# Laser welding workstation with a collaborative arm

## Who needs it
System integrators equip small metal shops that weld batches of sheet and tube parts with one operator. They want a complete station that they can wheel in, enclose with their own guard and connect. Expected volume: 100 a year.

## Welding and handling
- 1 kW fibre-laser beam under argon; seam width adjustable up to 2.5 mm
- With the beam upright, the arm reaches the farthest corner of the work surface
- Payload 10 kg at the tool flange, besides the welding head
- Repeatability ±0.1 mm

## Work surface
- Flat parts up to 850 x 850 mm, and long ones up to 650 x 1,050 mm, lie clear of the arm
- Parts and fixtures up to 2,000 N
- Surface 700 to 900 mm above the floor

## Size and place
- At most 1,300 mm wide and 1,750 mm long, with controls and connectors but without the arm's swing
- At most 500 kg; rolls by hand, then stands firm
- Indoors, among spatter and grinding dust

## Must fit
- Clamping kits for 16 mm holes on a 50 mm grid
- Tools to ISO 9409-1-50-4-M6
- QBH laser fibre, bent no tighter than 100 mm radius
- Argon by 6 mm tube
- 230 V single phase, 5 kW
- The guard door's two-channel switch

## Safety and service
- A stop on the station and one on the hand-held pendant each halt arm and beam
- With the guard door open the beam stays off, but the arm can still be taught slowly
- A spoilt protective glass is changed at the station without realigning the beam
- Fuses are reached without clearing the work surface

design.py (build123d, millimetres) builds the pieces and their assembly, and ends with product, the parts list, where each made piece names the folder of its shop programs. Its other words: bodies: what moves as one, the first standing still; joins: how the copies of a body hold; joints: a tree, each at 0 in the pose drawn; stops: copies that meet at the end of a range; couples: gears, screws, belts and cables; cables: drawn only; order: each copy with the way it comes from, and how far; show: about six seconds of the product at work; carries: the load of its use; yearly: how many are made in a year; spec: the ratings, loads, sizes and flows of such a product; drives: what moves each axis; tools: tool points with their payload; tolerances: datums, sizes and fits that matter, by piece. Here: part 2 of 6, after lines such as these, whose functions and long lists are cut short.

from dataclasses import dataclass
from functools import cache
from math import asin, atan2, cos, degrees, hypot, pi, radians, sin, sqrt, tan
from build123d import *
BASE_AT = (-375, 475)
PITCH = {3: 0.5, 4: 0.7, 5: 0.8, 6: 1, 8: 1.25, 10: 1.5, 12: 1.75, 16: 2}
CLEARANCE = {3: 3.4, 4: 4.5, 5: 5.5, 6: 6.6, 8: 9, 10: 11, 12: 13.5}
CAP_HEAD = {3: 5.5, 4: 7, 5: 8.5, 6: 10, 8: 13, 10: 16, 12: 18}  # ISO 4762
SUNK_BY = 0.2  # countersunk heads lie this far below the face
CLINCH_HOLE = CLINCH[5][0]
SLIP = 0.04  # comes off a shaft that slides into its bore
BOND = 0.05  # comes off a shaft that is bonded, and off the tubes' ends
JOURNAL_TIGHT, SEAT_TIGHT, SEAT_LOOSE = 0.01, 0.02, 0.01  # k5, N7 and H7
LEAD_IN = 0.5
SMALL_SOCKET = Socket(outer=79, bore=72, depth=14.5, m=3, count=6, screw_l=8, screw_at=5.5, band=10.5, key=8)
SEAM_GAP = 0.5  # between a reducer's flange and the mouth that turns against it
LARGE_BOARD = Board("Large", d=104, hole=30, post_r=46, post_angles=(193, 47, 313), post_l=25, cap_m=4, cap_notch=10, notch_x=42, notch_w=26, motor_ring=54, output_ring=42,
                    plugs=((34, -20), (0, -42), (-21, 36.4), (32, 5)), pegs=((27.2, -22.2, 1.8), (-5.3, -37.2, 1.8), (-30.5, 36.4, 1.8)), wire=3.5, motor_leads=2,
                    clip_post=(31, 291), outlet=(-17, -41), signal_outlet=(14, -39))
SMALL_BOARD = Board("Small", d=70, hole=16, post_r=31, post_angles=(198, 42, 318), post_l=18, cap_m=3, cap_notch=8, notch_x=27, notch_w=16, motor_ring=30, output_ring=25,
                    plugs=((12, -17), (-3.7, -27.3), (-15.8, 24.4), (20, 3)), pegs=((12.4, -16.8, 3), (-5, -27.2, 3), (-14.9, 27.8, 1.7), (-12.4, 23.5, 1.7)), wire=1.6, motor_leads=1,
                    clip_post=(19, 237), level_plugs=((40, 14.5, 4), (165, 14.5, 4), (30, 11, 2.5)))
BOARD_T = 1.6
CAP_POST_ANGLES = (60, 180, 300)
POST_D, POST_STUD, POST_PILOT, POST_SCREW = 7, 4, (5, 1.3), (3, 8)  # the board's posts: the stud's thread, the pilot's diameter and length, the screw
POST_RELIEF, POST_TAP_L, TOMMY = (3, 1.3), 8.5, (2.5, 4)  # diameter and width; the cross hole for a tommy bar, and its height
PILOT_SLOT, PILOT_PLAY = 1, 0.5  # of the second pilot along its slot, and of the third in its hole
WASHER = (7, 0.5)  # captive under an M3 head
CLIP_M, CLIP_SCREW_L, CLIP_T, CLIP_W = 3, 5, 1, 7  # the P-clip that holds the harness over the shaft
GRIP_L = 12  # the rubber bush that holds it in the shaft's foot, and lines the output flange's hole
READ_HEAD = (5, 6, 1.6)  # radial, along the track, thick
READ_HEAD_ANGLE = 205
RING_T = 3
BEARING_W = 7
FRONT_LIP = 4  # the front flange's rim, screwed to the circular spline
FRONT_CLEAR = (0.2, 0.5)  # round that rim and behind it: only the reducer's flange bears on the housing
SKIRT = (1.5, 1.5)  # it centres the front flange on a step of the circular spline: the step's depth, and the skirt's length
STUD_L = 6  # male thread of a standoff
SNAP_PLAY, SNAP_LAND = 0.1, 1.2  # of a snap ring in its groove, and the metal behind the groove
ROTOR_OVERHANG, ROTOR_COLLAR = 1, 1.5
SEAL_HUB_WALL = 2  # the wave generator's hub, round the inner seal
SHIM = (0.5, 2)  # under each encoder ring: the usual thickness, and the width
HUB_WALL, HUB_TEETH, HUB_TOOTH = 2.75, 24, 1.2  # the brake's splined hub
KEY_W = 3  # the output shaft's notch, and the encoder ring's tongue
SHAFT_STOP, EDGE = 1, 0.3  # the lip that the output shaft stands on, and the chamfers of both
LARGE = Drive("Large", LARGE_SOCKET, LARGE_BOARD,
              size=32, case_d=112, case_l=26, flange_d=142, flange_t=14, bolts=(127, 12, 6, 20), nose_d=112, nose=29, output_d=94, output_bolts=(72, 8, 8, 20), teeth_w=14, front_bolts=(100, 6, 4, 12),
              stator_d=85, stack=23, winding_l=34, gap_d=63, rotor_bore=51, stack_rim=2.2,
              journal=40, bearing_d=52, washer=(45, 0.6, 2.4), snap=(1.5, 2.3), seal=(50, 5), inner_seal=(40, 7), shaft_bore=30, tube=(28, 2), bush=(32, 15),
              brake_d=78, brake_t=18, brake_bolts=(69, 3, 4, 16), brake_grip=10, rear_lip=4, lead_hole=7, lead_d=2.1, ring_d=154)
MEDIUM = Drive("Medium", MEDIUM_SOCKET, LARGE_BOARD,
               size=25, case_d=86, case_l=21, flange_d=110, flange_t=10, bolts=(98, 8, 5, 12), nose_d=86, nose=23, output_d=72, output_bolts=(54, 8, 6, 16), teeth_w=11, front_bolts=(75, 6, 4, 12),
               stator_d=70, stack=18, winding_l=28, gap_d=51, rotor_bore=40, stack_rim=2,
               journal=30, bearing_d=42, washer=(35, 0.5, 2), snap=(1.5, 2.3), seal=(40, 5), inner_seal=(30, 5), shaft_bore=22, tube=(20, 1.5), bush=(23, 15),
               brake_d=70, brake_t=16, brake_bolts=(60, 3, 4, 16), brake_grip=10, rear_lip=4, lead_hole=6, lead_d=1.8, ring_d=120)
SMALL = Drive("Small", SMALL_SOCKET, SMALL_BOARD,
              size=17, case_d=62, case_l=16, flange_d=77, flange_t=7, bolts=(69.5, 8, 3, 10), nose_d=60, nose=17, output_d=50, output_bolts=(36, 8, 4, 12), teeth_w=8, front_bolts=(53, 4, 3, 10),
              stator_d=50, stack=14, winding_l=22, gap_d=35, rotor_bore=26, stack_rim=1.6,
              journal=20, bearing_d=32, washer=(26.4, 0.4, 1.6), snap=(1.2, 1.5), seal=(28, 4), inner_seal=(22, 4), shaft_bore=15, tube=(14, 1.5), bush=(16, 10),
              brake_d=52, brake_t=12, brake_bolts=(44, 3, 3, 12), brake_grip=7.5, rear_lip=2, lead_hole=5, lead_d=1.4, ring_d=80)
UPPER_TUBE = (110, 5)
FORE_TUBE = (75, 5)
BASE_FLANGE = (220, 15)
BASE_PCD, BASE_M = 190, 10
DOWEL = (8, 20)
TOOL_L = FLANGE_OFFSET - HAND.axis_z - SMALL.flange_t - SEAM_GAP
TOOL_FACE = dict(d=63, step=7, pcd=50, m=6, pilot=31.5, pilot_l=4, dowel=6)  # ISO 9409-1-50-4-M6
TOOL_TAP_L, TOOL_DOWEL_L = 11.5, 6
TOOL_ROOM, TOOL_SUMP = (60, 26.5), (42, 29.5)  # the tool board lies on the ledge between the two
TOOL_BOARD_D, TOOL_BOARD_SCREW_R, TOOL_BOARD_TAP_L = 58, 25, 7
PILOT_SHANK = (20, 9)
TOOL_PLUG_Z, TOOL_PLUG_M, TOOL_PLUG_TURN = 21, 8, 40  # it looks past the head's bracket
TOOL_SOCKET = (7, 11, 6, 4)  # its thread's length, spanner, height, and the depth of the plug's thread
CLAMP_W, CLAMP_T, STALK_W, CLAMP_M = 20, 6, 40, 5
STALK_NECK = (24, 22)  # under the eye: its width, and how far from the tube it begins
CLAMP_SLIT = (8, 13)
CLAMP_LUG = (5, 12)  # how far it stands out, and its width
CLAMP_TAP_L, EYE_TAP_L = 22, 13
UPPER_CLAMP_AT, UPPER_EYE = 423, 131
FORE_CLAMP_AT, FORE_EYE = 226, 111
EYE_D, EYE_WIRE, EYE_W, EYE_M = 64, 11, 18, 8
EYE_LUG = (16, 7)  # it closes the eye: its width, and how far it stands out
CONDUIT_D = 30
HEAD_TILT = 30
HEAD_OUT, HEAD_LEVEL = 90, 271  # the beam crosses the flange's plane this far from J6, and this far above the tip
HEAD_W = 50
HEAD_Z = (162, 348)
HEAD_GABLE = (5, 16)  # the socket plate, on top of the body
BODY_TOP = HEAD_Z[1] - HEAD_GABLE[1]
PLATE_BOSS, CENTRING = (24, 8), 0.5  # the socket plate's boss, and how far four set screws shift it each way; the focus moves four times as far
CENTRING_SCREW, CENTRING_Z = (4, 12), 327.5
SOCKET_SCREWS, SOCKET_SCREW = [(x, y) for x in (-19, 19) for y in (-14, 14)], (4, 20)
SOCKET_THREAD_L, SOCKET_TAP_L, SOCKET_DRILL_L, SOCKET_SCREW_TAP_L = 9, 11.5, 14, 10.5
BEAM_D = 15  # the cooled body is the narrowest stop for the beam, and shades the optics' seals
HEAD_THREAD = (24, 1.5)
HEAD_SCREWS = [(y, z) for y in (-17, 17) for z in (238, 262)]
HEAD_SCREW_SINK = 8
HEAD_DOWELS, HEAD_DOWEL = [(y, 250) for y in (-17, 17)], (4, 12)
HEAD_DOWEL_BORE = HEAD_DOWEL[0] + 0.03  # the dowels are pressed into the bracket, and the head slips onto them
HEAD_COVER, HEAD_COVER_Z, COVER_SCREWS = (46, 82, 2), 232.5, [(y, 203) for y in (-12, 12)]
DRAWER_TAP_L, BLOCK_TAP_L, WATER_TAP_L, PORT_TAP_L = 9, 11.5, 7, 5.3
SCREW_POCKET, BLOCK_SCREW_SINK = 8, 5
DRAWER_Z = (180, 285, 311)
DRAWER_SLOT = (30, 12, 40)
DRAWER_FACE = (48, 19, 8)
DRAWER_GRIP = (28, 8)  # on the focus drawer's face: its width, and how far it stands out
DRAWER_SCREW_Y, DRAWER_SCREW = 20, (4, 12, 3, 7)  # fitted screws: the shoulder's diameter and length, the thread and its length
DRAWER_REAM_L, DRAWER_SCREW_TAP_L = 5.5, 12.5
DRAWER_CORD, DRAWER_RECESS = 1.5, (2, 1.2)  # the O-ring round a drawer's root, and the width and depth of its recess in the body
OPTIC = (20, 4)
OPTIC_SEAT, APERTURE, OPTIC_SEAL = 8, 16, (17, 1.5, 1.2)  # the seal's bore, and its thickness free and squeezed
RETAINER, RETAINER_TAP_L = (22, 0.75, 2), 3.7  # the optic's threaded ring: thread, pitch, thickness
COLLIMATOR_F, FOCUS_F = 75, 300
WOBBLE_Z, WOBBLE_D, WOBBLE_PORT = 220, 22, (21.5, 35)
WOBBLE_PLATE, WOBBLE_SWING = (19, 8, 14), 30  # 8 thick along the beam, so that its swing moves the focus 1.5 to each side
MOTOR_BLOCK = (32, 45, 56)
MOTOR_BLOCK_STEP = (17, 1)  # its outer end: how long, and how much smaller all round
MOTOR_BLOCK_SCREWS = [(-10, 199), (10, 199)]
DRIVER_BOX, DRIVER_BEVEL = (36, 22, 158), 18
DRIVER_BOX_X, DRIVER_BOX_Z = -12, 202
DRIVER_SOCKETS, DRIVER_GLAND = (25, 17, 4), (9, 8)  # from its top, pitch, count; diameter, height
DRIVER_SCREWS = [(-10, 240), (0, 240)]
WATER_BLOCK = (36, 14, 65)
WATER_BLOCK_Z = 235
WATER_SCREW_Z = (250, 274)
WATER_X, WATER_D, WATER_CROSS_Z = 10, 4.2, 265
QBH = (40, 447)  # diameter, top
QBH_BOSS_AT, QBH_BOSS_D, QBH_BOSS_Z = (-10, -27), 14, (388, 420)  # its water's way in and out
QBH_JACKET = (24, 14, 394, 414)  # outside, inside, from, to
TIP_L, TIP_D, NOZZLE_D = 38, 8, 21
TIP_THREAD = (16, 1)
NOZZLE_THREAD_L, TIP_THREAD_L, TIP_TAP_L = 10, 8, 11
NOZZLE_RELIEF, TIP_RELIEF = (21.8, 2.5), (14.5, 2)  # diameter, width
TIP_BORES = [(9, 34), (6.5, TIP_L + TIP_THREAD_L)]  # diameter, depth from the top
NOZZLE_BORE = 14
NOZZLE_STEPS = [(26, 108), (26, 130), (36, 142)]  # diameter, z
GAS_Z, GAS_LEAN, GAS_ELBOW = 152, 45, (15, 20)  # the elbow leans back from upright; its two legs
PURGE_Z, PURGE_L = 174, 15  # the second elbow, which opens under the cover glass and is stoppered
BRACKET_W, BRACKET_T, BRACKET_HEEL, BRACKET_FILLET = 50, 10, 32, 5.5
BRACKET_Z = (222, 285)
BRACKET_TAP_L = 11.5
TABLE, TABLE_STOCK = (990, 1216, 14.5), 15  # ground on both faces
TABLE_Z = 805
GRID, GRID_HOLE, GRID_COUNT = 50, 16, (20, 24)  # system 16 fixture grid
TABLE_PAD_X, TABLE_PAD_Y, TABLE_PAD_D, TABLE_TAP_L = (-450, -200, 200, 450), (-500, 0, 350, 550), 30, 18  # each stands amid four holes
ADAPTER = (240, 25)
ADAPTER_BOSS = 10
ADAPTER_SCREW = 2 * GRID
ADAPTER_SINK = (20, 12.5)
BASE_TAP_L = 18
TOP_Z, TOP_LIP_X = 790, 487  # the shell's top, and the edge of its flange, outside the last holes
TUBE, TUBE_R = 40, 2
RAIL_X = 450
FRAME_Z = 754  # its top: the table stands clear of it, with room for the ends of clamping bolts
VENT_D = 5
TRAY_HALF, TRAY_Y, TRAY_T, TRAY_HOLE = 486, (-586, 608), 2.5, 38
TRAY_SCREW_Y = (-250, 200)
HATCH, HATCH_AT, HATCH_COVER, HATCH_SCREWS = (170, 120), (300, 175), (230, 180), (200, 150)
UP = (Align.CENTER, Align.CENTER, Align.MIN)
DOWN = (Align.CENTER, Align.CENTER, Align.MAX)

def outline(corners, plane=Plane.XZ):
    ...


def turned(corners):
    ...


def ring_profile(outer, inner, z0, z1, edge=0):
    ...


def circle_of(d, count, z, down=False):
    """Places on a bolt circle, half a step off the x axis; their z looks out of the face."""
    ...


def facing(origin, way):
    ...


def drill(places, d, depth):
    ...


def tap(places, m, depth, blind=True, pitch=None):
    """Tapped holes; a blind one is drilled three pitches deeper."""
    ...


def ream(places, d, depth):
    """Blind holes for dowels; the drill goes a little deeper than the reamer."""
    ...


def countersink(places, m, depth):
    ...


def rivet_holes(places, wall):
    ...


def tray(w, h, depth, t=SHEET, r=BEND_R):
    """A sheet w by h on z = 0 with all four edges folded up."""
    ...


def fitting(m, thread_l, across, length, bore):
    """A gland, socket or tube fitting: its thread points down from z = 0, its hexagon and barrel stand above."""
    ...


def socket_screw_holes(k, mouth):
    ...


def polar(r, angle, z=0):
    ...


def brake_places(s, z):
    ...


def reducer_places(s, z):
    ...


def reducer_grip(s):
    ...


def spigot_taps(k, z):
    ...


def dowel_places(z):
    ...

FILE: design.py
def tool_flange_profile():
    """The mouth lies on z = 0, the tool's face at the bottom."""
    k, f = SMALL_SOCKET, TOOL_FACE
    return [(0, -TOOL_L + f["pilot_l"]), (f["pilot"] / 2, -TOOL_L + f["pilot_l"]), (f["pilot"] / 2, -TOOL_L, LEAD_IN), (f["d"] / 2, -TOOL_L, LEAD_IN), (f["d"] / 2, -TOOL_L + f["step"]),
            (k.outer / 2, -TOOL_L + f["step"], 2), (k.outer / 2, -k.band), (k.seat_d / 2, -k.band), (k.seat_d / 2, 0), (k.bore / 2, 0, LEAD_IN), (k.bore / 2, -k.depth),
            (TOOL_ROOM[0] / 2, -k.depth), (TOOL_ROOM[0] / 2, -TOOL_ROOM[1]), (TOOL_SUMP[0] / 2, -TOOL_ROOM[1]), (TOOL_SUMP[0] / 2, -TOOL_SUMP[1]), (0, -TOOL_SUMP[1])]


TOOL_TAPS = circle_of(TOOL_FACE["pcd"], 4, -TOOL_L, down=True)
TOOL_DOWEL = facing((-TOOL_FACE["pcd"] / 2, 0, -TOOL_L), (0, 0, -1))
TOOL_PLUG = Rot(0, 0, TOOL_PLUG_TURN) * facing((SMALL_SOCKET.outer / 2, 0, -TOOL_PLUG_Z), (1, 0, 0))
TOOL_BOARD = Pos(0, 0, -TOOL_ROOM[1])
TOOL_BOARD_HOLES = [Pos(0, side * TOOL_BOARD_SCREW_R) for side in (-1, 1)]
TOOL_BOARD_TAPS = [TOOL_BOARD * hole for hole in TOOL_BOARD_HOLES]


def make_tool_flange():
    with BuildPart() as piece:
        revolve(outline(tool_flange_profile()), Axis.Z)
        socket_screw_holes(SMALL_SOCKET, Pos())
        tap(TOOL_TAPS, TOOL_FACE["m"], TOOL_TAP_L)
        ream([TOOL_DOWEL], TOOL_FACE["dowel"], TOOL_DOWEL_L)
        tap([TOOL_PLUG], TOOL_PLUG_M, 11, blind=False)
        tap(TOOL_BOARD_TAPS, 3, TOOL_BOARD_TAP_L)
    return piece.part


def make_tool_board():
    with BuildSketch() as face:
        Circle(TOOL_BOARD_D / 2)
        with Locations(*TOOL_BOARD_HOLES):
            Circle(CLEARANCE[3] / 2, mode=Mode.SUBTRACT)
    return plate(face.sketch, BOARD_T)


def make_tool_connector():
    *sizes, depth = TOOL_SOCKET
    with BuildPart() as socket:
        add(fitting(TOOL_PLUG_M, *sizes, 5))
        drill([Pos(0, 0, sizes[-1])], TOOL_PLUG_M, depth)
    return socket.part


def make_tool_connector_cap():
    r, low = TOOL_SOCKET[1] / 2, 0.5 - TOOL_SOCKET[3]
    return turned([(0, low), (TOOL_PLUG_M / 2, low, 0.5), (TOOL_PLUG_M / 2, 0), (r, 0), (r, 3, 0.8), (0, 3)])


def clamp_top(eye):
    return eye - EYE_D / 2


def clamp_screw_place(tube_d):
    return facing((tube_d / 2 + 12, STALK_W / 2, 0), (0, 1, 0))


def eye_place(eye):
    return Plane((clamp_top(eye), 0, 0), x_dir=(0, 0, 1), z_dir=(1, 0, 0)).location


def clamp_outline(tube_d, eye):
    with BuildSketch() as face:
        Circle(tube_d / 2 + CLAMP_T)
        Rectangle(tube_d / 2 + STALK_NECK[1], STALK_W, align=(Align.MIN, Align.CENTER))
        fillet(face.vertices().group_by(Axis.X)[-2], 6)
        Rectangle(clamp_top(eye), STALK_NECK[0], align=(Align.MIN, Align.CENTER))
        fillet(face.vertices().group_by(Axis.X)[-2].sort_by(Axis.Y)[1:3], 5.5)
        Rectangle(tube_d / 2 + CLAMP_T + CLAMP_LUG[0], CLAMP_LUG[1], align=(Align.MAX, Align.CENTER))
        fillet(face.vertices().group_by(Axis.X)[1], 5.5)
    return face.face()


def conduit_clamp(tube_d, eye):
    """A slit collar whose stalk carries the conduit's eye."""
    with BuildPart() as clamp:
        with BuildSketch():
            add(clamp_outline(tube_d, eye))
            Circle(tube_d / 2, mode=Mode.SUBTRACT)
            with Locations((0, CLAMP_SLIT[0])):
                Rectangle(eye, CLAMP_SLIT[1] - CLAMP_SLIT[0], align=(Align.MIN, Align.MIN), mode=Mode.SUBTRACT)
        extrude(amount=CLAMP_W / 2, both=True)
        tap([clamp_screw_place(tube_d)], CLAMP_M, CLAMP_TAP_L)
        drill([clamp_screw_place(tube_d)], CLEARANCE[CLAMP_M], STALK_W / 2 - CLAMP_SLIT[0])
        tap([eye_place(eye)], EYE_M, EYE_TAP_L)
    return clamp.part


def make_upper_clamp():
    return conduit_clamp(UPPER_TUBE[0], UPPER_EYE)


def make_forearm_clamp():
    return conduit_clamp(FORE_TUBE[0], FORE_EYE)


def make_conduit_eye():
    with BuildPart() as eye:
        with BuildSketch(Plane.XZ), Locations((0, EYE_WIRE / 2)):
            RectangleRounded(EYE_W, EYE_WIRE, 4)
            with Locations((0, -EYE_WIRE / 2)):  # the seam between its two rings
                Rectangle(1.5, 2, mode=Mode.SUBTRACT)
        revolve(axis=Axis((0, 0, EYE_D / 2), (1, 0, 0)))
        with BuildSketch(Plane.YZ), Locations((0, EYE_D)):
            RectangleRounded(EYE_LUG[0], 2 * EYE_LUG[1], 2)
        extrude(amount=EYE_W / 2 - 3, both=True)
        Cylinder(7.5, 7, align=UP)
        Cylinder(EYE_M / 2, 10, align=DOWN)
    return eye.part


# ================================================================ the drive inside each joint
def output_flange_profile(s):
    face, rim, near = -s.nose, (s.socket.bore - SLIP) / 2, -s.flange_t - 1
    seat, way = s.tube[0] / 2, s.tube[0] / 2 - s.tube[1]
    return [(way, face - s.disc_t, LEAD_IN), (rim, face - s.disc_t, LEAD_IN), (rim, near), (s.nose_d / 2 + 1, near), (s.nose_d / 2 + 1, face + 1.5),
            (s.output_d / 2 + SLIP / 2, face + 1.5, 0.3), (s.output_d / 2 + SLIP / 2, face), (seat, face, LEAD_IN), (seat, s.tube_foot), (way, s.tube_foot)]


def output_mouth(s):
    """Where the next link's socket stands on this drive."""
    return Pos(0, 0, -s.flange_t - SEAM_GAP)


def output_places(s):
    return circle_of(*s.output_bolts[:2], -s.nose - s.disc_t, down=True)


def output_flange(s):
    k = s.socket
    with BuildPart() as cup:
        revolve(outline(output_flange_profile(s)), Axis.Z)
        countersink(output_places(s), s.output_bolts[2], s.disc_t)
        tap(spigot_taps(k, output_mouth(s).position.Z), k.m, (k.bore - s.nose_d) / 2, blind=False)
    return cup.part


def make_large_output_flange():
    return output_flange(LARGE)


def make_medium_output_flange():
    return output_flange(MEDIUM)


def make_small_output_flange():
    return output_flange(SMALL)


def output_shaft_profile(s, grinding=0):
    outer, inner = (s.tube[0] - BOND) / 2 + grinding, s.tube[0] / 2 - s.tube[1]
    seat, shoulder = (s.ring_seat[0] - SLIP) / 2, s.ring_seat[1]
    return [(inner, s.tube_foot, EDGE), (outer, s.tube_foot, EDGE), (outer, shoulder), (seat, shoulder), (seat, s.tube_top, EDGE), (inner, s.tube_top, EDGE)]


def output_shaft(s):
    """It shields the harness from the rotor and brings the output's angle back to the encoder, whose ring is keyed in its notch and stands on a shim on its shoulder."""
    with BuildPart() as shaft:
        revolve(outline(output_shaft_profile(s)), Axis.Z)
        with Locations((0, 0, s.ring_seat[1])):
            Box(s.tube[0], KEY_W, 2 * RING_T, align=(Align.MIN, Align.CENTER, Align.MIN), mode=Mode.SUBTRACT)
    return shaft.part


def make_large_output_shaft():
    return output_shaft(LARGE)


def make_medium_output_shaft():
    return output_shaft(MEDIUM)


def make_small_output_shaft():
    return output_shaft(SMALL)


def front_flange_profile(s):
    rim, hub, top = s.case_d / 2 - FRONT_CLEAR[0], min(s.bearing_d / 2 + 3, s.gap_d / 2 + 0.7), s.bore_groove[1] + s.groove_w + SNAP_LAND
    skirt, low = s.step_d / 2, s.case_l - SKIRT[1]
    return [(s.seal[0] / 2, s.case_l, LEAD_IN), (skirt, s.case_l), (skirt, low, EDGE), (rim, low), (rim, s.case_l + FRONT_LIP, EDGE), (hub, s.case_l + FRONT_LIP), (hub, top, EDGE),
            (s.seat_d / 2, top, EDGE), (s.seat_d / 2, s.front_z), (s.seal[0] / 2, s.front_z)]


def front_places(s, z=FRONT_LIP):
    return circle_of(*s.front_bolts[:2], s.case_l + z)


def front_flange(s):
    """It holds the front bearing between a shoulder and a snap ring, and is screwed to the circular spline with flange sealant."""
    d, z = s.bore_groove
    with BuildPart() as piece:
        revolve(outline(front_flange_profile(s)), Axis.Z)
        revolve(outline(ring_profile(d, 0, z, z + s.groove_w)), Axis.Z, mode=Mode.SUBTRACT)
        countersink(front_places(s), s.front_bolts[2], FRONT_LIP)
    return piece.part


def make_large_front_flange():
    return front_flange(LARGE)


def make_medium_front_flange():
    return front_flange(MEDIUM)


def make_small_front_flange():
    return front_flange(SMALL)


def snap_ring(inner, z, t, width):
    with BuildPart() as ring:
        revolve(outline(ring_profile(inner + 2 * width, inner, z, z + t)), Axis.Z, 345)
    return ring.part


def bore_ring(s):
    return snap_ring(s.bore_groove[0] - 2 * s.snap[1], s.bore_groove[1], *s.snap)


def shaft_ring(s):
    return snap_ring(s.shaft_groove[0], s.front_z - s.snap[0], *s.snap)


def journals(s):
    """From and to of the two ground seats; the front one is the seal's track too."""
    return (s.case_l, s.front_z + BEARING_W), (s.rear_bearing_z, s.washer_z + 1)


def rotor_shaft_profile(s, grinding=0):
    (a, b), (c, d) = journals(s)
    end, journal, abut, seat = s.end_d / 2, (s.journal + JOURNAL_TIGHT) / 2 + grinding, s.journal / 2 + 1.5, (s.rotor_bore - BOND) / 2
    rotor_from, rotor_to, bush_z = s.stack_z - ROTOR_OVERHANG, s.stack_z + s.stack + ROTOR_OVERHANG, s.tail_z - s.bush[1]
    collar = rotor_from - ROTOR_COLLAR
    return [(s.shaft_bore / 2, s.wave_z, 0.3), (end, s.wave_z, 0.3), (end, a - 1), (journal, a), (journal, b), (abut, b), (abut, collar), (seat + 1.5, collar), (seat + 1.5, rotor_from),
            (seat, rotor_from), (seat, rotor_to, LEAD_IN), (abut, rotor_to), (abut, c), (journal, c), (journal, d), (end, d + 1), (end, s.tail_z, 0.3),
            (s.bush[0] / 2, s.tail_z, 0.3), (s.bush[0] / 2, bush_z), (s.shaft_bore / 2, bush_z)]


def shaft_flats(s):
    """From and to of the pairs of flats that drive the wave generator and the brake's hub."""
    return (s.wave_z, s.case_l - 1), (s.tail_z, s.deck_z + 1)


def rotor_shaft(s):
    with BuildPart() as shaft:
        revolve(outline(rotor_shaft_profile(s)), Axis.Z)
        revolve(outline(ring_profile(s.journal + 1, *s.shaft_groove, s.front_z)), Axis.Z, mode=Mode.SUBTRACT)
        for a, b in shaft_flats(s):
            with Locations(*[(side * (s.flats / 2 + 2), 0, (a + b) / 2) for side in (-1, 1)]):
                Box(4, s.journal, abs(b - a), mode=Mode.SUBTRACT)
    return shaft.part


def make_large_rotor_shaft():
    return rotor_shaft(LARGE)


def make_medium_rotor_shaft():
    return rotor_shaft(MEDIUM)


def make_small_rotor_shaft():
    return rotor_shaft(SMALL)


def driver_board(b):
    """It carries the read heads, so it sits on the pilots of its own three posts, and nothing that holds the cap touches it."""
    centre, clocking, third = (polar(b.post_r, angle).position for angle in b.post_angles)
    pilot, toward = POST_PILOT[0], centre - clocking
    with BuildPart() as board:
        with BuildSketch():
            Circle(b.d / 2)
            with Locations((b.notch_x + b.d / 2, 0)):  # the harness and the motor's leads come up here
                RectangleRounded(b.d, b.notch_w, 3, mode=Mode.SUBTRACT)
            with PolarLocations(b.post_r + b.d / 4, len(CAP_POST_ANGLES), CAP_POST_ANGLES[0]):
                SlotCenterToCenter(b.d / 2, b.cap_notch, mode=Mode.SUBTRACT)
            Circle(b.hole / 2, mode=Mode.SUBTRACT)
            with Locations(clocking):
                SlotCenterToCenter(PILOT_SLOT, pilot, rotation=degrees(atan2(toward.Y, toward.X)), mode=Mode.SUBTRACT)
            for point, d in ((centre, pilot), (third, pilot + PILOT_PLAY), (polar(*b.clip_post).position, CLEARANCE[CLIP_M]), *[(peg[:2], peg[2]) for peg in b.pegs]):
                with Locations(point):
                    Circle(d / 2, mode=Mode.SUBTRACT)
        extrude(amount=BOARD_T)
    return board.part


def make_large_driver_board():
    return driver_board(LARGE_BOARD)


def make_small_driver_board():
    return driver_board(SMALL_BOARD)


def board_post_profile(b):
    pilot, top = (POST_PILOT[0] - SLIP) / 2, b.post_l + POST_PILOT[1]
    return [(0, -STUD_L), (POST_STUD / 2, -STUD_L, LEAD_IN), (POST_STUD / 2, 0), (POST_D / 2, 0, EDGE), (POST_D / 2, b.post_l, EDGE), (pilot, b.post_l), (pilot, top, EDGE), (0, top)]


TOMMY_HOLE = facing((POST_D / 2, 0, TOMMY[1]), (1, 0, 0))


def board_post(b):
    with BuildPart() as post:
        revolve(outline(board_post_profile(b)), Axis.Z)
        revolve(outline(ring_profile(POST_STUD + 1, POST_RELIEF[0], -POST_RELIEF[1], 0)), Axis.Z, mode=Mode.SUBTRACT)  # thread relief
        tap([Pos(0, 0, b.post_l + POST_PILOT[1])], POST_SCREW[0], POST_TAP_L)
        drill([TOMMY_HOLE], TOMMY[0], POST_D)
    return post.part


def make_large_board_post():
    return board_post(LARGE_BOARD)


def make_small_board_post():
    return board_post(SMALL_BOARD)


def clip_offset(h):
    """From the clip's screw to the middle of its loop."""
    return h.clip[0] / 2 + CLIP_T + WASHER[0] / 2 + 1.5


def clip_seat(h):
    """On top of the clip's post, turned so that the loop looks at the shaft."""
    r, angle = h.drive.board.clip_post
    turn = angle - degrees(asin(clip_offset(h) / r)) - 90
    return polar(r, angle, h.drive.board_z + BOARD_T + h.clip[1]) * Rot(0, 0, turn)


def clip_loop(h):
    return Pos(clip_offset(h), 0, h.clip[0] / 2 + CLIP_T)


def harness_clip(h):
    with BuildPart() as clip:
        with BuildSketch(Plane.XZ):
            with Locations((-WASHER[0] / 2, 0)):
                Rectangle(clip_offset(h) + WASHER[0] / 2, 2 * CLIP_T, align=Align.MIN)
            with Locations((clip_offset(h), clip_loop(h).position.Z)):
                Circle(h.clip[0] / 2 + CLIP_T)
                Circle(h.clip[0] / 2, mode=Mode.SUBTRACT)
        extrude(amount=CLIP_W / 2, both=True)
        drill([Pos(0, 0, 2 * CLIP_T)], CLEARANCE[CLIP_M], 2 * CLIP_T)
    return clip.part


def harness_grip(h):
    """Slit along its side. The harness twists only between this bush and the clip, along the whole shaft, and never at a plug."""
    s = h.drive
    return turned(ring_profile(s.tube[0] - 2 * s.tube[1] + 1, h.clip[0], s.tube_foot - SHAFT_STOP, s.tube_foot - SHAFT_STOP + GRIP_L, 1))


def flatted_bore(s, z0, z1):
    with BuildSketch(Plane.XY.offset(z0)) as bore:
        Circle((s.end_d + SLIP) / 2)
        Rectangle(s.flats + SLIP, s.journal, mode=Mode.INTERSECT)
    extrude(bore.sketch, z1 - z0, mode=Mode.SUBTRACT)


def race(s, gap):
    """The crossed rollers' square track, from the output side inward."""
    r, z, half = s.output_d / 2 + gap, -0.6 * s.nose, 0.17 * s.nose
    return [(r, z - half), (r + half, z), (r, z + half)]


def output_bearing_outer(s):
    r, wall = s.output_d / 2 + 0.2, s.pitch_d / 2 + 1.5
    with BuildPart() as ring:
        revolve(outline([(r, 2.5 - s.nose), (s.nose_d / 2, 2.5 - s.nose, LEAD_IN), (s.nose_d / 2, -s.flange_t), (s.flange_d / 2, -s.flange_t), (s.flange_d / 2, 0),
                         ((s.case_d - SLIP) / 2, 0), ((s.case_d - SLIP) / 2, s.wave_z), (wall, s.wave_z), (wall, -0.2 * s.nose), (r, -0.2 * s.nose), *race(s, 0.2)[::-1]]), Axis.Z)
        drill(reducer_places(s, -s.flange_t), CLEARANCE[s.bolts[2]], s.flange_t)
        drill(reducer_places(s, -s.flange_t), CAP_HEAD[s.bolts[2]] + 0.6, s.flange_t - reducer_grip(s))
    return ring.part


def output_taps(s):
    m = s.output_bolts[2]
    return circle_of(*s.output_bolts[:2], -s.nose, down=True), m, s.output_bolts[3] - s.disc_t + 1.6 * PITCH[m] + SUNK_BY


def output_bearing_inner(s):
    r, bore, back = s.output_d / 2, s.tube[0] / 2 + 1, -0.25 * s.nose
    with BuildPart() as ring:
        revolve(outline([(bore, -s.nose), (r, -s.nose, 0.3), *race(s, 0), (r, back), (bore, back)]), Axis.Z)
        drill(*output_taps(s))
    return ring.part


def circular_spline(s):
    bore, r, step, low = s.pitch_d / 2 + 0.2, (s.case_d - SLIP) / 2, (s.step_d - SLIP) / 2, s.case_l - SKIRT[1] - 0.5
    with BuildPart() as ring:
        revolve(outline([(bore, s.wave_z), (r, s.wave_z), (r, low, LEAD_IN), (step, low), (step, s.case_l, EDGE), (bore, s.case_l)]), Axis.Z)
        tap(front_places(s, 0), s.front_bolts[2], s.teeth_w, blind=False)
    return ring.part


def flexspline(s):
    r, bore, back, t = s.pitch_d / 2, s.tube[0] / 2 + 1, -0.25 * s.nose, 0.8
    return turned([(bore, back), (0.6 * r, back), (0.6 * r, 0), (r, 0), (r, s.case_l - 0.5), (r - t, s.case_l - 0.5), (r - t, t), (0.6 * r, t), (0.6 * r, 2), (bore, 2)])


def wave_generator(s):
    """Its hub is bored to order: for the rotor shaft, and on the output's side for the inner seal."""
    r, z0, z1, (seal_d, seal_w) = s.pitch_d / 2 - 1, s.wave_z, s.case_l - 1, s.inner_seal
    seat, hub, low = seal_d / 2, seal_d / 2 + SEAL_HUB_WALL, s.wave_z - seal_w - LEAD_IN
    with BuildPart() as cam:
        revolve(outline(ring_profile(2 * r, 0, z0, z1, 0.3)), Axis.Z)
        for z in (z0, z1 - 1):  # the ball track of its flexible bearing
            revolve(outline(ring_profile(1.88 * r, 1.6 * r, z, z + 1)), Axis.Z, mode=Mode.SUBTRACT)
        revolve(outline([(seat, z0), (seat, low, LEAD_IN), (hub, low), (hub, z0)]), Axis.Z)
        flatted_bore(s, z0, z1)
    return cam.part


def stator(s):
    with BuildPart() as stack:
        revolve(outline(ring_profile(s.stator_d, s.gap_d, s.stack_z, s.stack_z + s.stack)), Axis.Z)
        with Locations((0, 0, s.stack_z)), PolarLocations(s.gap_d / 2, 18):
            Box(2.4, 1.2, s.stack, align=UP, mode=Mode.SUBTRACT)
    return stack.part


def winding(s):
    outer, inner = s.stator_d - 2 * s.stack_rim, s.gap_d + 2.6
    with BuildPart() as coils:
        for z0, z1 in ((s.winding_z, s.stack_z), (s.stack_z + s.stack, s.winding_z + s.winding_l)):
            revolve(outline(ring_profile(outer, inner, z0, z1, 1)), Axis.Z)
    return coils.part


def rotor(s):
    with BuildPart() as magnets:
        revolve(outline(ring_profile(s.gap_d - 1.2, s.rotor_bore, s.stack_z - ROTOR_OVERHANG, s.stack_z + s.stack + ROTOR_OVERHANG)), Axis.Z)
        with Locations((0, 0, s.stack_z - ROTOR_OVERHANG)), PolarLocations(s.gap_d / 2, 20):
            Box(5, 0.5, s.stack + 2 * ROTOR_OVERHANG, align=UP, mode=Mode.SUBTRACT)
    return magnets.part


def ball_row(s, gap):
    r, low, high = s.journal / 2 + 1.9 + gap, (BEARING_W + gap) / 2 - 0.6, (BEARING_W - gap) / 2 + 0.6
    return [(r, 0), (r, low), (r - 0.7, low), (r - 0.7, high), (r, high), (r, BEARING_W)]


def bearing_inner(s):
    return turned([(s.journal / 2, BEARING_W), (s.journal / 2, 0), *ball_row(s, 0)])


def bearing_outer(s):
    return turned([(s.bearing_d / 2, BEARING_W, 0.3), (s.bearing_d / 2, 0, 0.3), *ball_row(s, 0.2)])


def wave_washer(s):
    """Three waves, at their working height; it pushes the floating bearing toward the reducer."""
    bore, t, high = s.washer
    swell, angles = (high - t) / 2, [radians(10 * k) for k in range(36)]
    rims = [Edge.make_spline([(d / 2 * cos(a), d / 2 * sin(a), s.washer_z + swell * (1 + cos(3 * a))) for a in angles], periodic=True) for d in (bore, s.bearing_d - 0.4)]
    with BuildPart() as washer:
        extrude(Face.make_surface_from_curves(*rims), t, dir=(0, 0, 1))
    return washer.part


def lip_seal(shaft, outer, width, z0):
    """Its open side looks down, at the reducer's grease."""
    r, R, z1 = shaft / 2, outer / 2, z0 + width
    return turned([(R, z0), (R, z1), (r + 0.6, z1), (r, z0 + 1), (r + 1.4, z0 + 0.5), (r + 1.6, z1 - 1), (R - 1, z1 - 1), (R - 1, z0)])


def shaft_seal(s):
    return lip_seal(s.journal, *s.seal, s.case_l + 0.5)


def inner_seal(s):
    """It keeps the reducer's grease out of the gap between the two shafts, and so off the brake."""
    return lip_seal(s.tube[0] - BOND, *s.inner_seal, s.wave_z - s.inner_seal[1])


def tail_bush(s):
    return turned(ring_profile(s.bush[0] + 0.04, s.tube[0], s.tail_z - s.bush[1], s.tail_z))


def brake(s):
    """Coil body with its springs, armature and cover plate; the friction disc runs between the last two."""
    top, bore, disc = s.deck_z + s.brake_t, s.hub_d / 2 + 0.5, s.brake_bolts[0] / 2 - 4
    with BuildPart() as body:
        revolve(outline([(bore, s.deck_z), (s.brake_d / 2, s.deck_z), (s.brake_d / 2, top, LEAD_IN), (bore, top), (bore, top - 1.2), (disc, top - 1.2), (disc, top - 3.6), (bore, top - 3.6)]), Axis.Z)
        drill(brake_places(s, top), CLEARANCE[s.brake_bolts[2]], s.brake_t)
        drill(brake_places(s, top), CAP_HEAD[s.brake_bolts[2]] + 0.5, s.brake_t - s.brake_grip)
    return body.part


def hub_section(s, z, play=0):
    with BuildSketch(Plane.XY.offset(z)) as spline:
        Circle(s.hub_d / 2 + play)
        with PolarLocations(s.hub_d / 2, HUB_TEETH):
            Rectangle(2 * (HUB_TOOTH - play), pi * s.hub_d / HUB_TEETH / 2 - 2 * play, mode=Mode.SUBTRACT)
    return spline.sketch


def brake_hub(s):
    """Steel, bonded on its whole length to the shaft's flats; the disc slides on its teeth."""
    top, foot = s.hub_top, shaft_flats(s)[1][1]
    with BuildPart() as hub:
        extrude(hub_section(s, foot), top - foot)
        flatted_bore(s, foot, top)
    return hub.part


def brake_disc(s):
    """A toothed steel core with a lining on each side."""
    top = s.deck_z + s.brake_t
    with BuildPart() as disc:
        revolve(outline(ring_profile(s.brake_bolts[0] - 9, 0, top - 3.4, top - 1.4)), Axis.Z)
        extrude(hub_section(s, top - 3.4, SLIP / 2), 2, mode=Mode.SUBTRACT)
    return disc.part


def motor_encoder_ring(s):
    with BuildPart() as ring:
        revolve(outline(ring_profile(s.board.motor_ring, 0, s.tail_z - RING_T, s.tail_z)), Axis.Z)
        flatted_bore(s, s.tail_z - RING_T, s.tail_z)
    return ring.part


def output_encoder_ring(s):
    with BuildPart() as ring:
        revolve(outline(ring_profile(s.board.output_ring, s.ring_seat[0], s.output_ring_z, s.output_ring_z + RING_T)), Axis.Z)
        with Locations((s.tube[0] / 2 - s.tube[1] + 0.2, 0, s.output_ring_z)):
            Box(s.tube[1], KEY_W, RING_T, align=(Align.MIN, Align.CENTER, Align.MIN))
    return ring.part


def shim(bore, z):
    """Each joint is measured from its posts' shoulders, and gets the shims that bring both rings within 0.1 of READ_GAP."""
    return turned(ring_profile(bore + 2 * SHIM[1], bore, z, z + SHIM[0]))


def motor_shim(s):
    return shim(s.end_d + 0.1, s.hub_top)

def output_shim(s):
    return shim(s.ring_seat[0] + 0.1, s.ring_seat[1])


def make_read_head():
    with BuildPart() as chip:
        Box(*READ_HEAD, align=UP)
    return chip.part


def read_head_places(s):
    """Under the board for the motor's ring, on top of it for the output's."""
    rings = ((s.board.motor_ring, s.board_z - READ_HEAD[2]), (s.board.output_ring, s.board_z + BOARD_T))
    return [Rot(0, 0, READ_HEAD_ANGLE) * Pos(d / 2 - 0.5, 0, z) for d, z in rings]


# ================================================================ welding head
def on_head(side, points, off=0):
    """Places on the head body's front ("x") or on one of its sides (1, -1), or off that far."""
    half = HEAD_W / 2 + off
    if side == "x":
        return [facing((half, y, z), (1, 0, 0)) for y, z in points]
    return [facing((x, side * half, z), (0, side, 0)) for x, z in points]


DRAWER_SCREWS = [(side * DRAWER_SCREW_Y, z) for z in DRAWER_Z for side in (-1, 1)]
WATER_SCREWS = [(0, z) for z in WATER_SCREW_Z]
HEAD_ENDS = (facing((0, 0, HEAD_Z[0]), (0, 0, -1)), Pos(0, 0, BODY_TOP))
HEAD_TAP_L = DRAWER_Z[0] - HEAD_Z[0]
HEAD_DOWEL_HOLES = [place * Rot(180, 0, 0) for place in on_head("x", HEAD_DOWELS, -HEAD_W)]
PLATE_RECESS_D = PLATE_BOSS[0] + 2 * CENTRING
CENTRING_HOLES = [Rot(0, 0, turn) * facing((HEAD_W / 2, 0, CENTRING_Z), (1, 0, 0)) for turn in range(0, 360, 90)]
PURGE_PORT = Plane((0, -HEAD_W / 2, PURGE_Z), x_dir=(0, 0, 1), z_dir=(0, -1, 0)).location


def socket_screw_places(z):
    return [Pos(x, y, z) for x, y in SOCKET_SCREWS]


def drawer_slots(wider=0):
    with BuildSketch(Plane.YZ.offset(HEAD_W / 2)) as slots:
        with Locations(*[(0, z) for z in DRAWER_Z]):
            SlotOverall(DRAWER_SLOT[0] + 2 * wider, DRAWER_SLOT[1] + 2 * wider)
    return slots.sketch


def make_head_body():
    with BuildPart() as body:
        with Locations((0, 0, HEAD_Z[0])):
            Box(HEAD_W, HEAD_W, BODY_TOP - HEAD_Z[0], align=UP)
        extrude(drawer_slots(), -DRAWER_SLOT[2], mode=Mode.SUBTRACT)
        extrude(drawer_slots(DRAWER_RECESS[0]), -DRAWER_RECESS[1], mode=Mode.SUBTRACT)
        drill(HEAD_ENDS[1:], BEAM_D, BODY_TOP - HEAD_Z[0])
        drill(HEAD_ENDS[1:], PLATE_RECESS_D, PLATE_BOSS[1] + 1)
        with Locations((0, 0, BODY_TOP - PLATE_BOSS[1] - 1)):  # the drill's point
            Cone(0, PLATE_RECESS_D / 2, PLATE_RECESS_D / 2 / tan(radians(59)), align=DOWN, mode=Mode.SUBTRACT)
        tap(HEAD_ENDS[:1], HEAD_THREAD[0], HEAD_TAP_L, blind=False)
        tap(socket_screw_places(BODY_TOP), SOCKET_SCREW[0], SOCKET_SCREW_TAP_L)
        tap(CENTRING_HOLES, CENTRING_SCREW[0], (HEAD_W - PLATE_RECESS_D) / 2 + 1, blind=False)
        drill(on_head("x", HEAD_SCREWS), CLEARANCE[4], HEAD_W)
        drill(on_head("x", HEAD_SCREWS), SCREW_POCKET, HEAD_SCREW_SINK)
        ream(on_head("x", DRAWER_SCREWS), DRAWER_SCREW[0], DRAWER_REAM_L)
        tap(on_head("x", DRAWER_SCREWS), DRAWER_SCREW[2], DRAWER_SCREW_TAP_L)
        tap(on_head("x", COVER_SCREWS), 3, DRAWER_TAP_L)
        ream(HEAD_DOWEL_HOLES, HEAD_DOWEL_BORE, HEAD_DOWEL[1] / 2 + 1)
        drill(on_head(1, [(0, WOBBLE_Z)]), *WOBBLE_PORT)
        tap(on_head(1, MOTOR_BLOCK_SCREWS), 4, BLOCK_TAP_L)
        tap(on_head(-1, WATER_SCREWS), 3, WATER_TAP_L)
        drill([PURGE_PORT], WATER_D, PURGE_L)
        tap([PURGE_PORT], 5, PORT_TAP_L, blind=False)
    return body.part


def gable_outline():
    half, top = HEAD_W / 2, HEAD_Z[1]
    return [(-half, BODY_TOP), (half, BODY_TOP), (half - HEAD_GABLE[0], top), (HEAD_GABLE[0] - half, top)]


SOCKET_SEAT = Pos(0, 0, HEAD_Z[1])


def make_socket_plate():
    """It carries the fibre socket. The set screws shift it until the pilot beam stands in the middle of the nozzle, and its four screws then clamp it."""
    m, pitch = HEAD_THREAD
    with BuildPart() as gable:
        extrude(outline(gable_outline(), Plane.YZ), HEAD_W / 2, both=True)
        with Locations((0, 0, BODY_TOP)):
            Cylinder(PLATE_BOSS[0] / 2, PLATE_BOSS[1], align=DOWN)
        drill([SOCKET_SEAT], BEAM_D, HEAD_GABLE[1] + PLATE_BOSS[1])
        drill([SOCKET_SEAT], m - pitch, SOCKET_DRILL_L)
        tap([SOCKET_SEAT], m, SOCKET_TAP_L, blind=False)
        drill(socket_screw_places(HEAD_Z[1]), SOCKET_SCREW[0] + 2 * CENTRING, HEAD_GABLE[1])
        drill(socket_screw_places(HEAD_Z[1]), SCREW_POCKET, BLOCK_SCREW_SINK)
    return gable.part


def make_head_cover():
    """It lies over the screws that hold the head on its bracket."""
    with BuildSketch() as face:
        RectangleRounded(*HEAD_COVER[:2], 2)
        with Locations(*[(y, z - HEAD_COVER_Z) for y, z in COVER_SCREWS]):
            Circle(CLEARANCE[3] / 2, mode=Mode.SUBTRACT)
    return plate(face.sketch, HEAD_COVER[2])


DRAWER_HOLES = on_head("x", [(-DRAWER_SCREW_Y, 0), (DRAWER_SCREW_Y, 0)], DRAWER_FACE[2])


def drawer_sections():
    """Its face and its tongue, on the head's front."""
    with BuildSketch(Plane.YZ.offset(HEAD_W / 2)) as face:
        RectangleRounded(*DRAWER_FACE[:2], 2)
    with BuildSketch(Plane.YZ.offset(HEAD_W / 2)) as tongue:
        SlotOverall(DRAWER_SLOT[0] - 0.2, DRAWER_SLOT[1] - 0.2)
    return face.sketch, tongue.sketch


def grip_section():
    with BuildSketch(Plane.YZ.offset(HEAD_W / 2 + DRAWER_FACE[2])) as grip:
        RectangleRounded(DRAWER_GRIP[0], DRAWER_FACE[1] - 2, 2)
    return grip.sketch


def drawer(grip=0):
    """Its optic lies on the z axis, in a bored seat; two fitted screws put it back where it was."""
    (_, h, depth), face_t, (face, tongue) = DRAWER_SLOT, DRAWER_FACE[2], drawer_sections()
    top = [Pos(0, 0, h / 2)]
    with BuildPart() as piece:
        extrude(face, face_t)
        if grip:
            extrude(grip_section(), grip)
        extrude(tongue, 1 - depth)
        drill(top, OPTIC[0], OPTIC_SEAT)
        drill(top, APERTURE, h)
        tap(top, RETAINER[0], RETAINER_TAP_L, pitch=RETAINER[1])
        drill(DRAWER_HOLES, DRAWER_SCREW[0], face_t)
    return piece.part


def make_drawer():
    return drawer()


def make_focus_drawer():
    return drawer(DRAWER_GRIP[1])


def make_drawer_seal():
    """The drawer's face squeezes it by a fifth into the body's recess, in the last of its way; nothing slides on it."""
    w, h = (size - 0.2 + DRAWER_CORD for size in DRAWER_SLOT[:2])
    x, end = HEAD_W / 2 - DRAWER_RECESS[1] / 2, (w - h) / 2
    with BuildPart() as ring:
        with BuildSketch(Plane.XZ), Locations((x, -h / 2), (x, h / 2)):
            Circle(DRAWER_CORD / 2)
        extrude(amount=end, both=True)
        for side in (-1, 1):
            with BuildSketch(Plane.XZ.offset(-side * end)), Locations((x, -side * h / 2)):
                Circle(DRAWER_CORD / 2)
            revolve(axis=Axis((0, side * end, 0), (1, 0, 0)), revolution_arc=180)
    return ring.part


OPTIC_Z = DRAWER_SLOT[1] / 2 - OPTIC_SEAT
FIBRE_END = DRAWER_Z[2] + OPTIC_Z + OPTIC[1] / 2 + COLLIMATOR_F  # in the collimator's focus, so that the beam runs parallel to the focus lens


def make_optic():
    return turned(ring_profile(OPTIC[0] - SLIP, 0, OPTIC_Z, OPTIC_Z + OPTIC[1], 0.3))


def make_optic_seal():  # the retaining ring squeezes it by a fifth
    return turned(ring_profile(OPTIC[0], OPTIC_SEAL[0], OPTIC_Z + OPTIC[1], OPTIC_Z + OPTIC[1] + OPTIC_SEAL[1]))


RETAINER_Z = OPTIC_Z + OPTIC[1] + OPTIC_SEAL[2]


def make_retaining_ring():
    """It lies below the tongue's face, so that optic and seal pass the slot untouched."""
    d, _, t = RETAINER
    with BuildPart() as ring:
        revolve(outline(ring_profile(d, OPTIC_SEAL[0], RETAINER_Z, RETAINER_Z + t)), Axis.Z)
        with Locations((0, 0, RETAINER_Z + t)):  # for the spanner
            Box(d - 1.2, 1.2, 0.8, align=DOWN, mode=Mode.SUBTRACT)
    return ring.part


WOBBLE_SET_SCREW = facing((MOTOR_BLOCK[0] / 2, HEAD_W / 2 + MOTOR_BLOCK[1] / 2, WOBBLE_Z), (1, 0, 0))


def make_motor_block():
    (w, length, h), (end, less) = MOTOR_BLOCK, MOTOR_BLOCK_STEP
    with BuildPart() as block:
        with Locations((0, HEAD_W / 2, WOBBLE_Z)):
            Box(w, length - end, h, align=(Align.CENTER, Align.MIN, Align.CENTER))
            Box(w - 2 * less, length, h - 2 * less, align=(Align.CENTER, Align.MIN, Align.CENTER))
        chamfer(block.edges().filter_by(Axis.Y), 2)
        drill(on_head(1, [(0, WOBBLE_Z)], length), WOBBLE_D, length)
        drill(on_head(1, MOTOR_BLOCK_SCREWS, length), CLEARANCE[4], length)
        drill(on_head(1, MOTOR_BLOCK_SCREWS, length), SCREW_POCKET, BLOCK_SCREW_SINK)
        tap(on_head(1, DRIVER_SCREWS, length), 3, DRAWER_TAP_L)
        tap([WOBBLE_SET_SCREW], 4, MOTOR_BLOCK[0] / 2 - 8, blind=False)
    return block.part


def make_wobble_motor():
    """Its spindle lies on the z axis; the beam passes at z = 0."""
    return turned([(0, HEAD_W / 2 + 8), (1.7, HEAD_W / 2 + 8), (1.7, HEAD_W / 2), ((WOBBLE_D - SLIP) / 2, HEAD_W / 2, LEAD_IN), ((WOBBLE_D - SLIP) / 2, HEAD_W / 2 + 40), (0, HEAD_W / 2 + 40)])


def make_wobble_spindle():
    seat = WOBBLE_PLATE[2] / 2
    return turned([(0, seat), (5, seat), (5, seat + 2), (1.5, seat + 2), (1.5, HEAD_W / 2 + 7.5), (0, HEAD_W / 2 + 7.5)])


def make_wobble_plate():
    with BuildPart() as plate:
        Box(*WOBBLE_PLATE)
    return plate.part


def make_wobble_driver():
    w, d, h = DRIVER_BOX
    y = HEAD_W / 2 + MOTOR_BLOCK[1] + d / 2
    with BuildPart() as box:
        with Locations((DRIVER_BOX_X, y, DRIVER_BOX_Z)):
            Box(w, d, h, align=UP)
        chamfer(box.edges().filter_by(Axis.X).group_by(Axis.Z)[0].sort_by(Axis.Y)[-1], DRIVER_BEVEL)
        chamfer(box.edges().filter_by(Axis.Z).group_by(Axis.Y)[0], 2)
        with Locations((DRIVER_BOX_X, y, DRIVER_BOX_Z + h)):
            Cylinder(DRIVER_GLAND[0] / 2, DRIVER_GLAND[1], align=UP)
        down, pitch, count = DRIVER_SOCKETS
        sockets = [facing((DRIVER_BOX_X + w / 2, y, DRIVER_BOX_Z + h - down - pitch * k), (1, 0, 0)) for k in range(count)]
        with Locations(*sockets):
            Cylinder(6, 3, align=UP)
        drill([place * Pos(0, 0, 3) for place in sockets], 8, 3)
        drill(on_head(1, DRIVER_SCREWS, MOTOR_BLOCK[1] + d), CLEARANCE[3], d)
    return box.part


WATER_Y = -(HEAD_W + WATER_BLOCK[1]) / 2
WATER_PORTS = [Pos(side * WATER_X, WATER_Y, WATER_BLOCK_Z + WATER_BLOCK[2]) for side in (-1, 1)]
WATER_PLUG = facing((WATER_BLOCK[0] / 2, WATER_Y, WATER_CROSS_Z), (1, 0, 0))
WATER_WAYS = [(WATER_PORTS, WATER_BLOCK_Z + WATER_BLOCK[2] - WATER_CROSS_Z + 5), ([WATER_PLUG], WATER_BLOCK[0] / 2 + WATER_X + 4.5)]


def make_water_block():
    w, d, h = WATER_BLOCK
    with BuildPart() as block:
        with Locations((0, WATER_Y, WATER_BLOCK_Z)):
            Box(w, d, h, align=UP)
        for places, depth in WATER_WAYS:
            drill(places, WATER_D, depth)
        tap([*WATER_PORTS, WATER_PLUG], 5, PORT_TAP_L, blind=False)
        drill(on_head(-1, WATER_SCREWS, d), CLEARANCE[3], d)
    return block.part


QBH_PORTS = [facing((*QBH_BOSS_AT, z), (0, 0, way)) for z, way in zip(QBH_BOSS_Z[::-1], (1, -1))]


def make_fibre_socket():
    """QBH. From below: the ring that sets the focus, the water jacket round the fibre's end, and the conduit's clamp."""
    r, z0, z1, (low, high) = QBH[0] / 2, HEAD_Z[1], QBH[1], QBH_JACKET[2:]
    seams = [point for z in (z0 + 8, z0 + 28, z1 - 24) for point in ((r, z - 0.5), (r - 0.5, z), (r, z + 0.5))]
    with BuildPart() as socket:
        with BuildSketch(Plane.XY.offset(QBH_BOSS_Z[0])):
            SlotCenterPoint(Vector(QBH_BOSS_AT) * 0.8, QBH_BOSS_AT, QBH_BOSS_D)
        extrude(amount=QBH_BOSS_Z[1] - QBH_BOSS_Z[0])
        revolve(outline([(8, z0 - SOCKET_THREAD_L), (HEAD_THREAD[0] / 2, z0 - SOCKET_THREAD_L), (HEAD_THREAD[0] / 2, z0), (r, z0), *seams, (r, z1, 1.5),
                         (CONDUIT_D / 2 + 0.5, z1), (CONDUIT_D / 2 + 0.5, z1 - 30), (4, z1 - 30), (4, FIBRE_END), (8, FIBRE_END)]), Axis.Z)
        revolve(outline(ring_profile(*QBH_JACKET)), Axis.Z, mode=Mode.SUBTRACT)
        tap(QBH_PORTS, 5, PORT_TAP_L, blind=False)
        drill(QBH_PORTS, WATER_D, 12)
        drill([facing((*QBH_BOSS_AT, z), (*QBH_BOSS_AT, 0)) for z in (low + 3, high - 3)], WATER_D - 0.2, hypot(*QBH_BOSS_AT) - QBH_JACKET[0] / 2 + 2)
    return socket.part


GAS_PORT = Plane((0, NOZZLE_STEPS[-1][0] / 2, GAS_Z), x_dir=(-sin(radians(GAS_LEAN)), 0, cos(radians(GAS_LEAN))), z_dir=(0, 1, 0)).location
GAS_MOUTH = facing((GAS_ELBOW[1], 0, GAS_ELBOW[0]), (1, 0, 0))


def make_gas_elbow():
    up, out = GAS_ELBOW
    with BuildPart() as elbow:
        add(fitting(5, 4, 8, up + 4, 0))
        with Locations(GAS_MOUTH):
            Cylinder(5, out + 5, align=DOWN)
        drill([GAS_MOUTH], 3, out + 2)
        drill([facing((0, 0, -4), (0, 0, -1))], 2.8, up + 4)
    return elbow.part


def make_purge_plug():
    return turned([(0, -8), (1.52, -8, 0.3), (1.52, 0), (3, 0), (3, 5, 0.5), (0, 5)])


def nozzle_profile():
    top, m, steps = HEAD_Z[0], HEAD_THREAD[0], [(d / 2, z) for d, z in NOZZLE_STEPS]
    return [(NOZZLE_BORE / 2, TIP_L), (NOZZLE_D / 2, TIP_L), (NOZZLE_D / 2, steps[0][1] - 4), *steps, (steps[-1][0], top, LEAD_IN), (m / 2, top), (m / 2, top + NOZZLE_THREAD_L, 1), (NOZZLE_BORE / 2, top + NOZZLE_THREAD_L)]


def make_nozzle_tube():
    with BuildPart() as tube:
        revolve(outline(nozzle_profile()), Axis.Z)
        revolve(outline(ring_profile(HEAD_THREAD[0] + 1, NOZZLE_RELIEF[0], HEAD_Z[0], HEAD_Z[0] + NOZZLE_RELIEF[1])), Axis.Z, mode=Mode.SUBTRACT)  # thread relief
        tap([facing((0, 0, TIP_L), (0, 0, -1))], TIP_THREAD[0], TIP_TAP_L, pitch=TIP_THREAD[1])
        tap([GAS_PORT], 5, 13, blind=False)
    return tube.part


def tip_profile():
    m, top = TIP_THREAD[0], TIP_L + TIP_THREAD_L
    return [(0, 0), (TIP_D / 2, 0), (NOZZLE_D / 2, TIP_L - 4), (NOZZLE_D / 2, TIP_L), (m / 2, TIP_L), (m / 2, top, 0.7), (0, top)]


def make_nozzle_tip():
    with BuildPart() as tip:
        revolve(outline(tip_profile()), Axis.Z)
        revolve(outline(ring_profile(TIP_THREAD[0] + 1, TIP_RELIEF[0], TIP_L, TIP_L + TIP_RELIEF[1])), Axis.Z, mode=Mode.SUBTRACT)  # thread relief
        for d, depth in TIP_BORES:
            drill([Pos(0, 0, TIP_L + TIP_THREAD_L)], d, depth)
    return tip.part


# The head in the tool flange's frame, whose z points away from the wrist
TILT = radians(HEAD_TILT)
HEAD_ON_FLANGE = Plane((HEAD_OUT - HEAD_LEVEL * sin(TILT), 0, HEAD_LEVEL * cos(TILT)), x_dir=(cos(TILT), 0, sin(TILT)), z_dir=(sin(TILT), 0, -cos(TILT)))
BRACKET_HOLES = circle_of(TOOL_FACE["pcd"], 4, BRACKET_T)
BRACKET_DOWEL = Pos(-TOOL_FACE["pcd"] / 2, 0, BRACKET_T)
BRACKET_TAPS = [HEAD_ON_FLANGE.location * place for place in on_head("x", HEAD_SCREWS, -HEAD_W)]
BRACKET_DOWELS = [HEAD_ON_FLANGE.location * place for place in on_head("x", HEAD_DOWELS, -HEAD_W)]


def bracket_section():
    on_flange = lambda x, z: tuple(HEAD_ON_FLANGE.from_local_coords((x, 0, z)))[::2]
    front, back = -HEAD_W / 2, -HEAD_W / 2 - BRACKET_T
    root = HEAD_OUT + back / cos(TILT)
    corners = [(root, 0), (root - BRACKET_T * tan(TILT), BRACKET_T)]
    with BuildSketch() as section:
        with BuildLine():
            Polyline((-BRACKET_HEEL, 0), corners[0], on_flange(back, BRACKET_Z[1]), on_flange(front, BRACKET_Z[1]), on_flange(front, BRACKET_Z[0]),
                     on_flange(back, BRACKET_Z[0]), corners[1], (-BRACKET_HEEL, BRACKET_T), close=True)
        make_face()
        for corner in corners:
            fillet(section.vertices().sort_by_distance(corner)[0], BRACKET_FILLET)
    return section.face()


def make_head_bracket():
    with BuildPart() as bracket:
        extrude(Plane.XZ * bracket_section(), BRACKET_W / 2, both=True)
        drill(BRACKET_HOLES, CLEARANCE[TOOL_FACE["m"]], BRACKET_T)
        drill([BRACKET_DOWEL], TOOL_FACE["dowel"], BRACKET_T)
        drill([Pos(0, 0, BRACKET_T)], PILOT_SHANK[0], BRACKET_T)
        tap(BRACKET_TAPS, 4, BRACKET_TAP_L)
        ream(BRACKET_DOWELS, HEAD_DOWEL[0], HEAD_DOWEL[1] / 2)
        with Locations(*BRACKET_DOWELS), Locations((0, 0, -HEAD_DOWEL[1] / 2 - 0.5)):  # the drill's point
            Cone(0, HEAD_DOWEL[0] / 2 - 0.1, 1.1, align=DOWN, mode=Mode.SUBTRACT)
    return bracket.part


def pilot_profile():
    """It centres the bracket in the flange's recess, and is shut in between the two."""
    head, shank, low = (TOOL_FACE["pilot"] - SLIP) / 2, (PILOT_SHANK[0] - SLIP) / 2, 0.3 - TOOL_FACE["pilot_l"]
    return [(0, low), (head, low, LEAD_IN), (head, 0), (shank, 0), (shank, PILOT_SHANK[1], LEAD_IN), (0, PILOT_SHANK[1])]


def make_head_pilot():
    return turned(pilot_profile())


# ================================================================ table and frame
ADAPTER_POINTS = [(x * ADAPTER_SCREW, y * ADAPTER_SCREW) for x in (-1, 1) for y in (-1, 1)]
TABLE_TAPS = [(BASE_AT[0] + x, BASE_AT[1] + y) for x, y in ADAPTER_POINTS]
TABLE_POINTS = [(x, y) for x in TABLE_PAD_X for y in TABLE_PAD_Y]
TABLE_SCREWS = [Pos(x, y, TABLE[2]) for x, y in TABLE_POINTS]
TABLE_PAD_L = TABLE_Z - TABLE[2] - FRAME_Z


def grid_points():
    nx, ny = GRID_COUNT
    points = [((i - (nx - 1) / 2) * GRID, (j - (ny - 1) / 2) * GRID) for j in range(ny) for i in range(nx)]
    return [point for point in points if point not in TABLE_TAPS]


def table_blank(hole, t):
    with BuildSketch() as top:
        RectangleRounded(*TABLE[:2], 2)
    holes = [Wire.make_circle(hole / 2, Plane((x, y, 0))) for x, y in grid_points()]
    return plate(Face(top.wire(), holes), t)


def make_table():
    with BuildPart() as table:
        add(table_blank(GRID_HOLE, TABLE[2]))
        countersink(TABLE_SCREWS, 8, TABLE[2])
        tap([Pos(x, y, TABLE[2]) for x, y in TABLE_TAPS], 12, TABLE[2], blind=False)
    return table.part


def make_table_pad():
    """The pads are tacked to the frame while they are clamped to the ground table, so that they end in its plane, and are tapped after welding, by its holes."""
    with BuildPart() as pad:
        Cylinder(TABLE_PAD_D / 2, TABLE_PAD_L, align=UP)
        tap([Pos(0, 0, TABLE_PAD_L)], 8, TABLE_TAP_L)
    return pad.part


TRAY_POINTS = [(side * RAIL_X, y) for side in (-1, 1) for y in TRAY_SCREW_Y]
HATCH_POINTS = [(HATCH_AT[0] + x * HATCH_SCREWS[0] / 2, HATCH_AT[1] + y * HATCH_SCREWS[1] / 2) for x in (-1, 1) for y in (-1, 1)]


def make_spatter_tray():
    """Bare aluminium, which throws the spent beam back and leads its heat away. The frame's tubes close the holes round the pads."""
    with BuildPart() as sheet:
        with Locations((0, sum(TRAY_Y) / 2)):
            add(tray(2 * TRAY_HALF, TRAY_Y[1] - TRAY_Y[0], TOP_Z - FRAME_Z, TRAY_T, TRAY_T))
        with BuildSketch():
            for points, d in ((TABLE_POINTS, TRAY_HOLE), (TRAY_POINTS, CLEARANCE[8]), (HATCH_POINTS, CLINCH_HOLE)):
                with Locations(*points):
                    Circle(d / 2)
            with Locations(HATCH_AT):
                RectangleRounded(*HATCH, 10)
        extrude(amount=TRAY_T, mode=Mode.SUBTRACT)
    return sheet.part


def make_hatch_cover():
    """It comes off from inside the right doors, and the tray is swept out through its opening."""
    with BuildSketch() as face:
        RectangleRounded(*HATCH_COVER, 5)
        with GridLocations(*HATCH_SCREWS, 2, 2):
            Circle(CLEARANCE[5] / 2, mode=Mode.SUBTRACT)
    return plate(face.sketch, TRAY_T)


ADAPTER_TOP = ADAPTER[1] + ADAPTER_BOSS


def make_adapter_plate():
    w, t = ADAPTER
    with BuildPart() as plate:
        with BuildSketch():
            RectangleRounded(w, w, 3)
        extrude(amount=t)
        Cylinder(BASE_FLANGE[0] / 2, ADAPTER_TOP, align=UP)
        corners = [Pos(x, y, t) for x, y in ADAPTER_POINTS]
        drill(corners, CLEARANCE[12], t)
        drill(corners, *ADAPTER_SINK)
        tap(circle_of(BASE_PCD, 4, ADAPTER_TOP), BASE_M, BASE_TAP_L)
        ream(dowel_places(ADAPTER_TOP), DOWEL[0], DOWEL[1] / 2)
    return plate.part


def square_tube(length, wall, holes=(), nuts=()):
    """Along z from 0. Vents and the holes for rivet nuts stand in its +y wall, at those heights."""
    with BuildPart() as tube:
        with BuildSketch():
            RectangleRounded(TUBE, TUBE, TUBE_R)
            Rectangle(TUBE - 2 * wall, TUBE - 2 * wall, mode=Mode.SUBTRACT)
        extrude(amount=length)
        if holes:
            drill(tube_wall(holes), VENT_D, wall + 1)
        if nuts:
            rivet_holes(tube_wall(nuts), wall)
    return tube.part
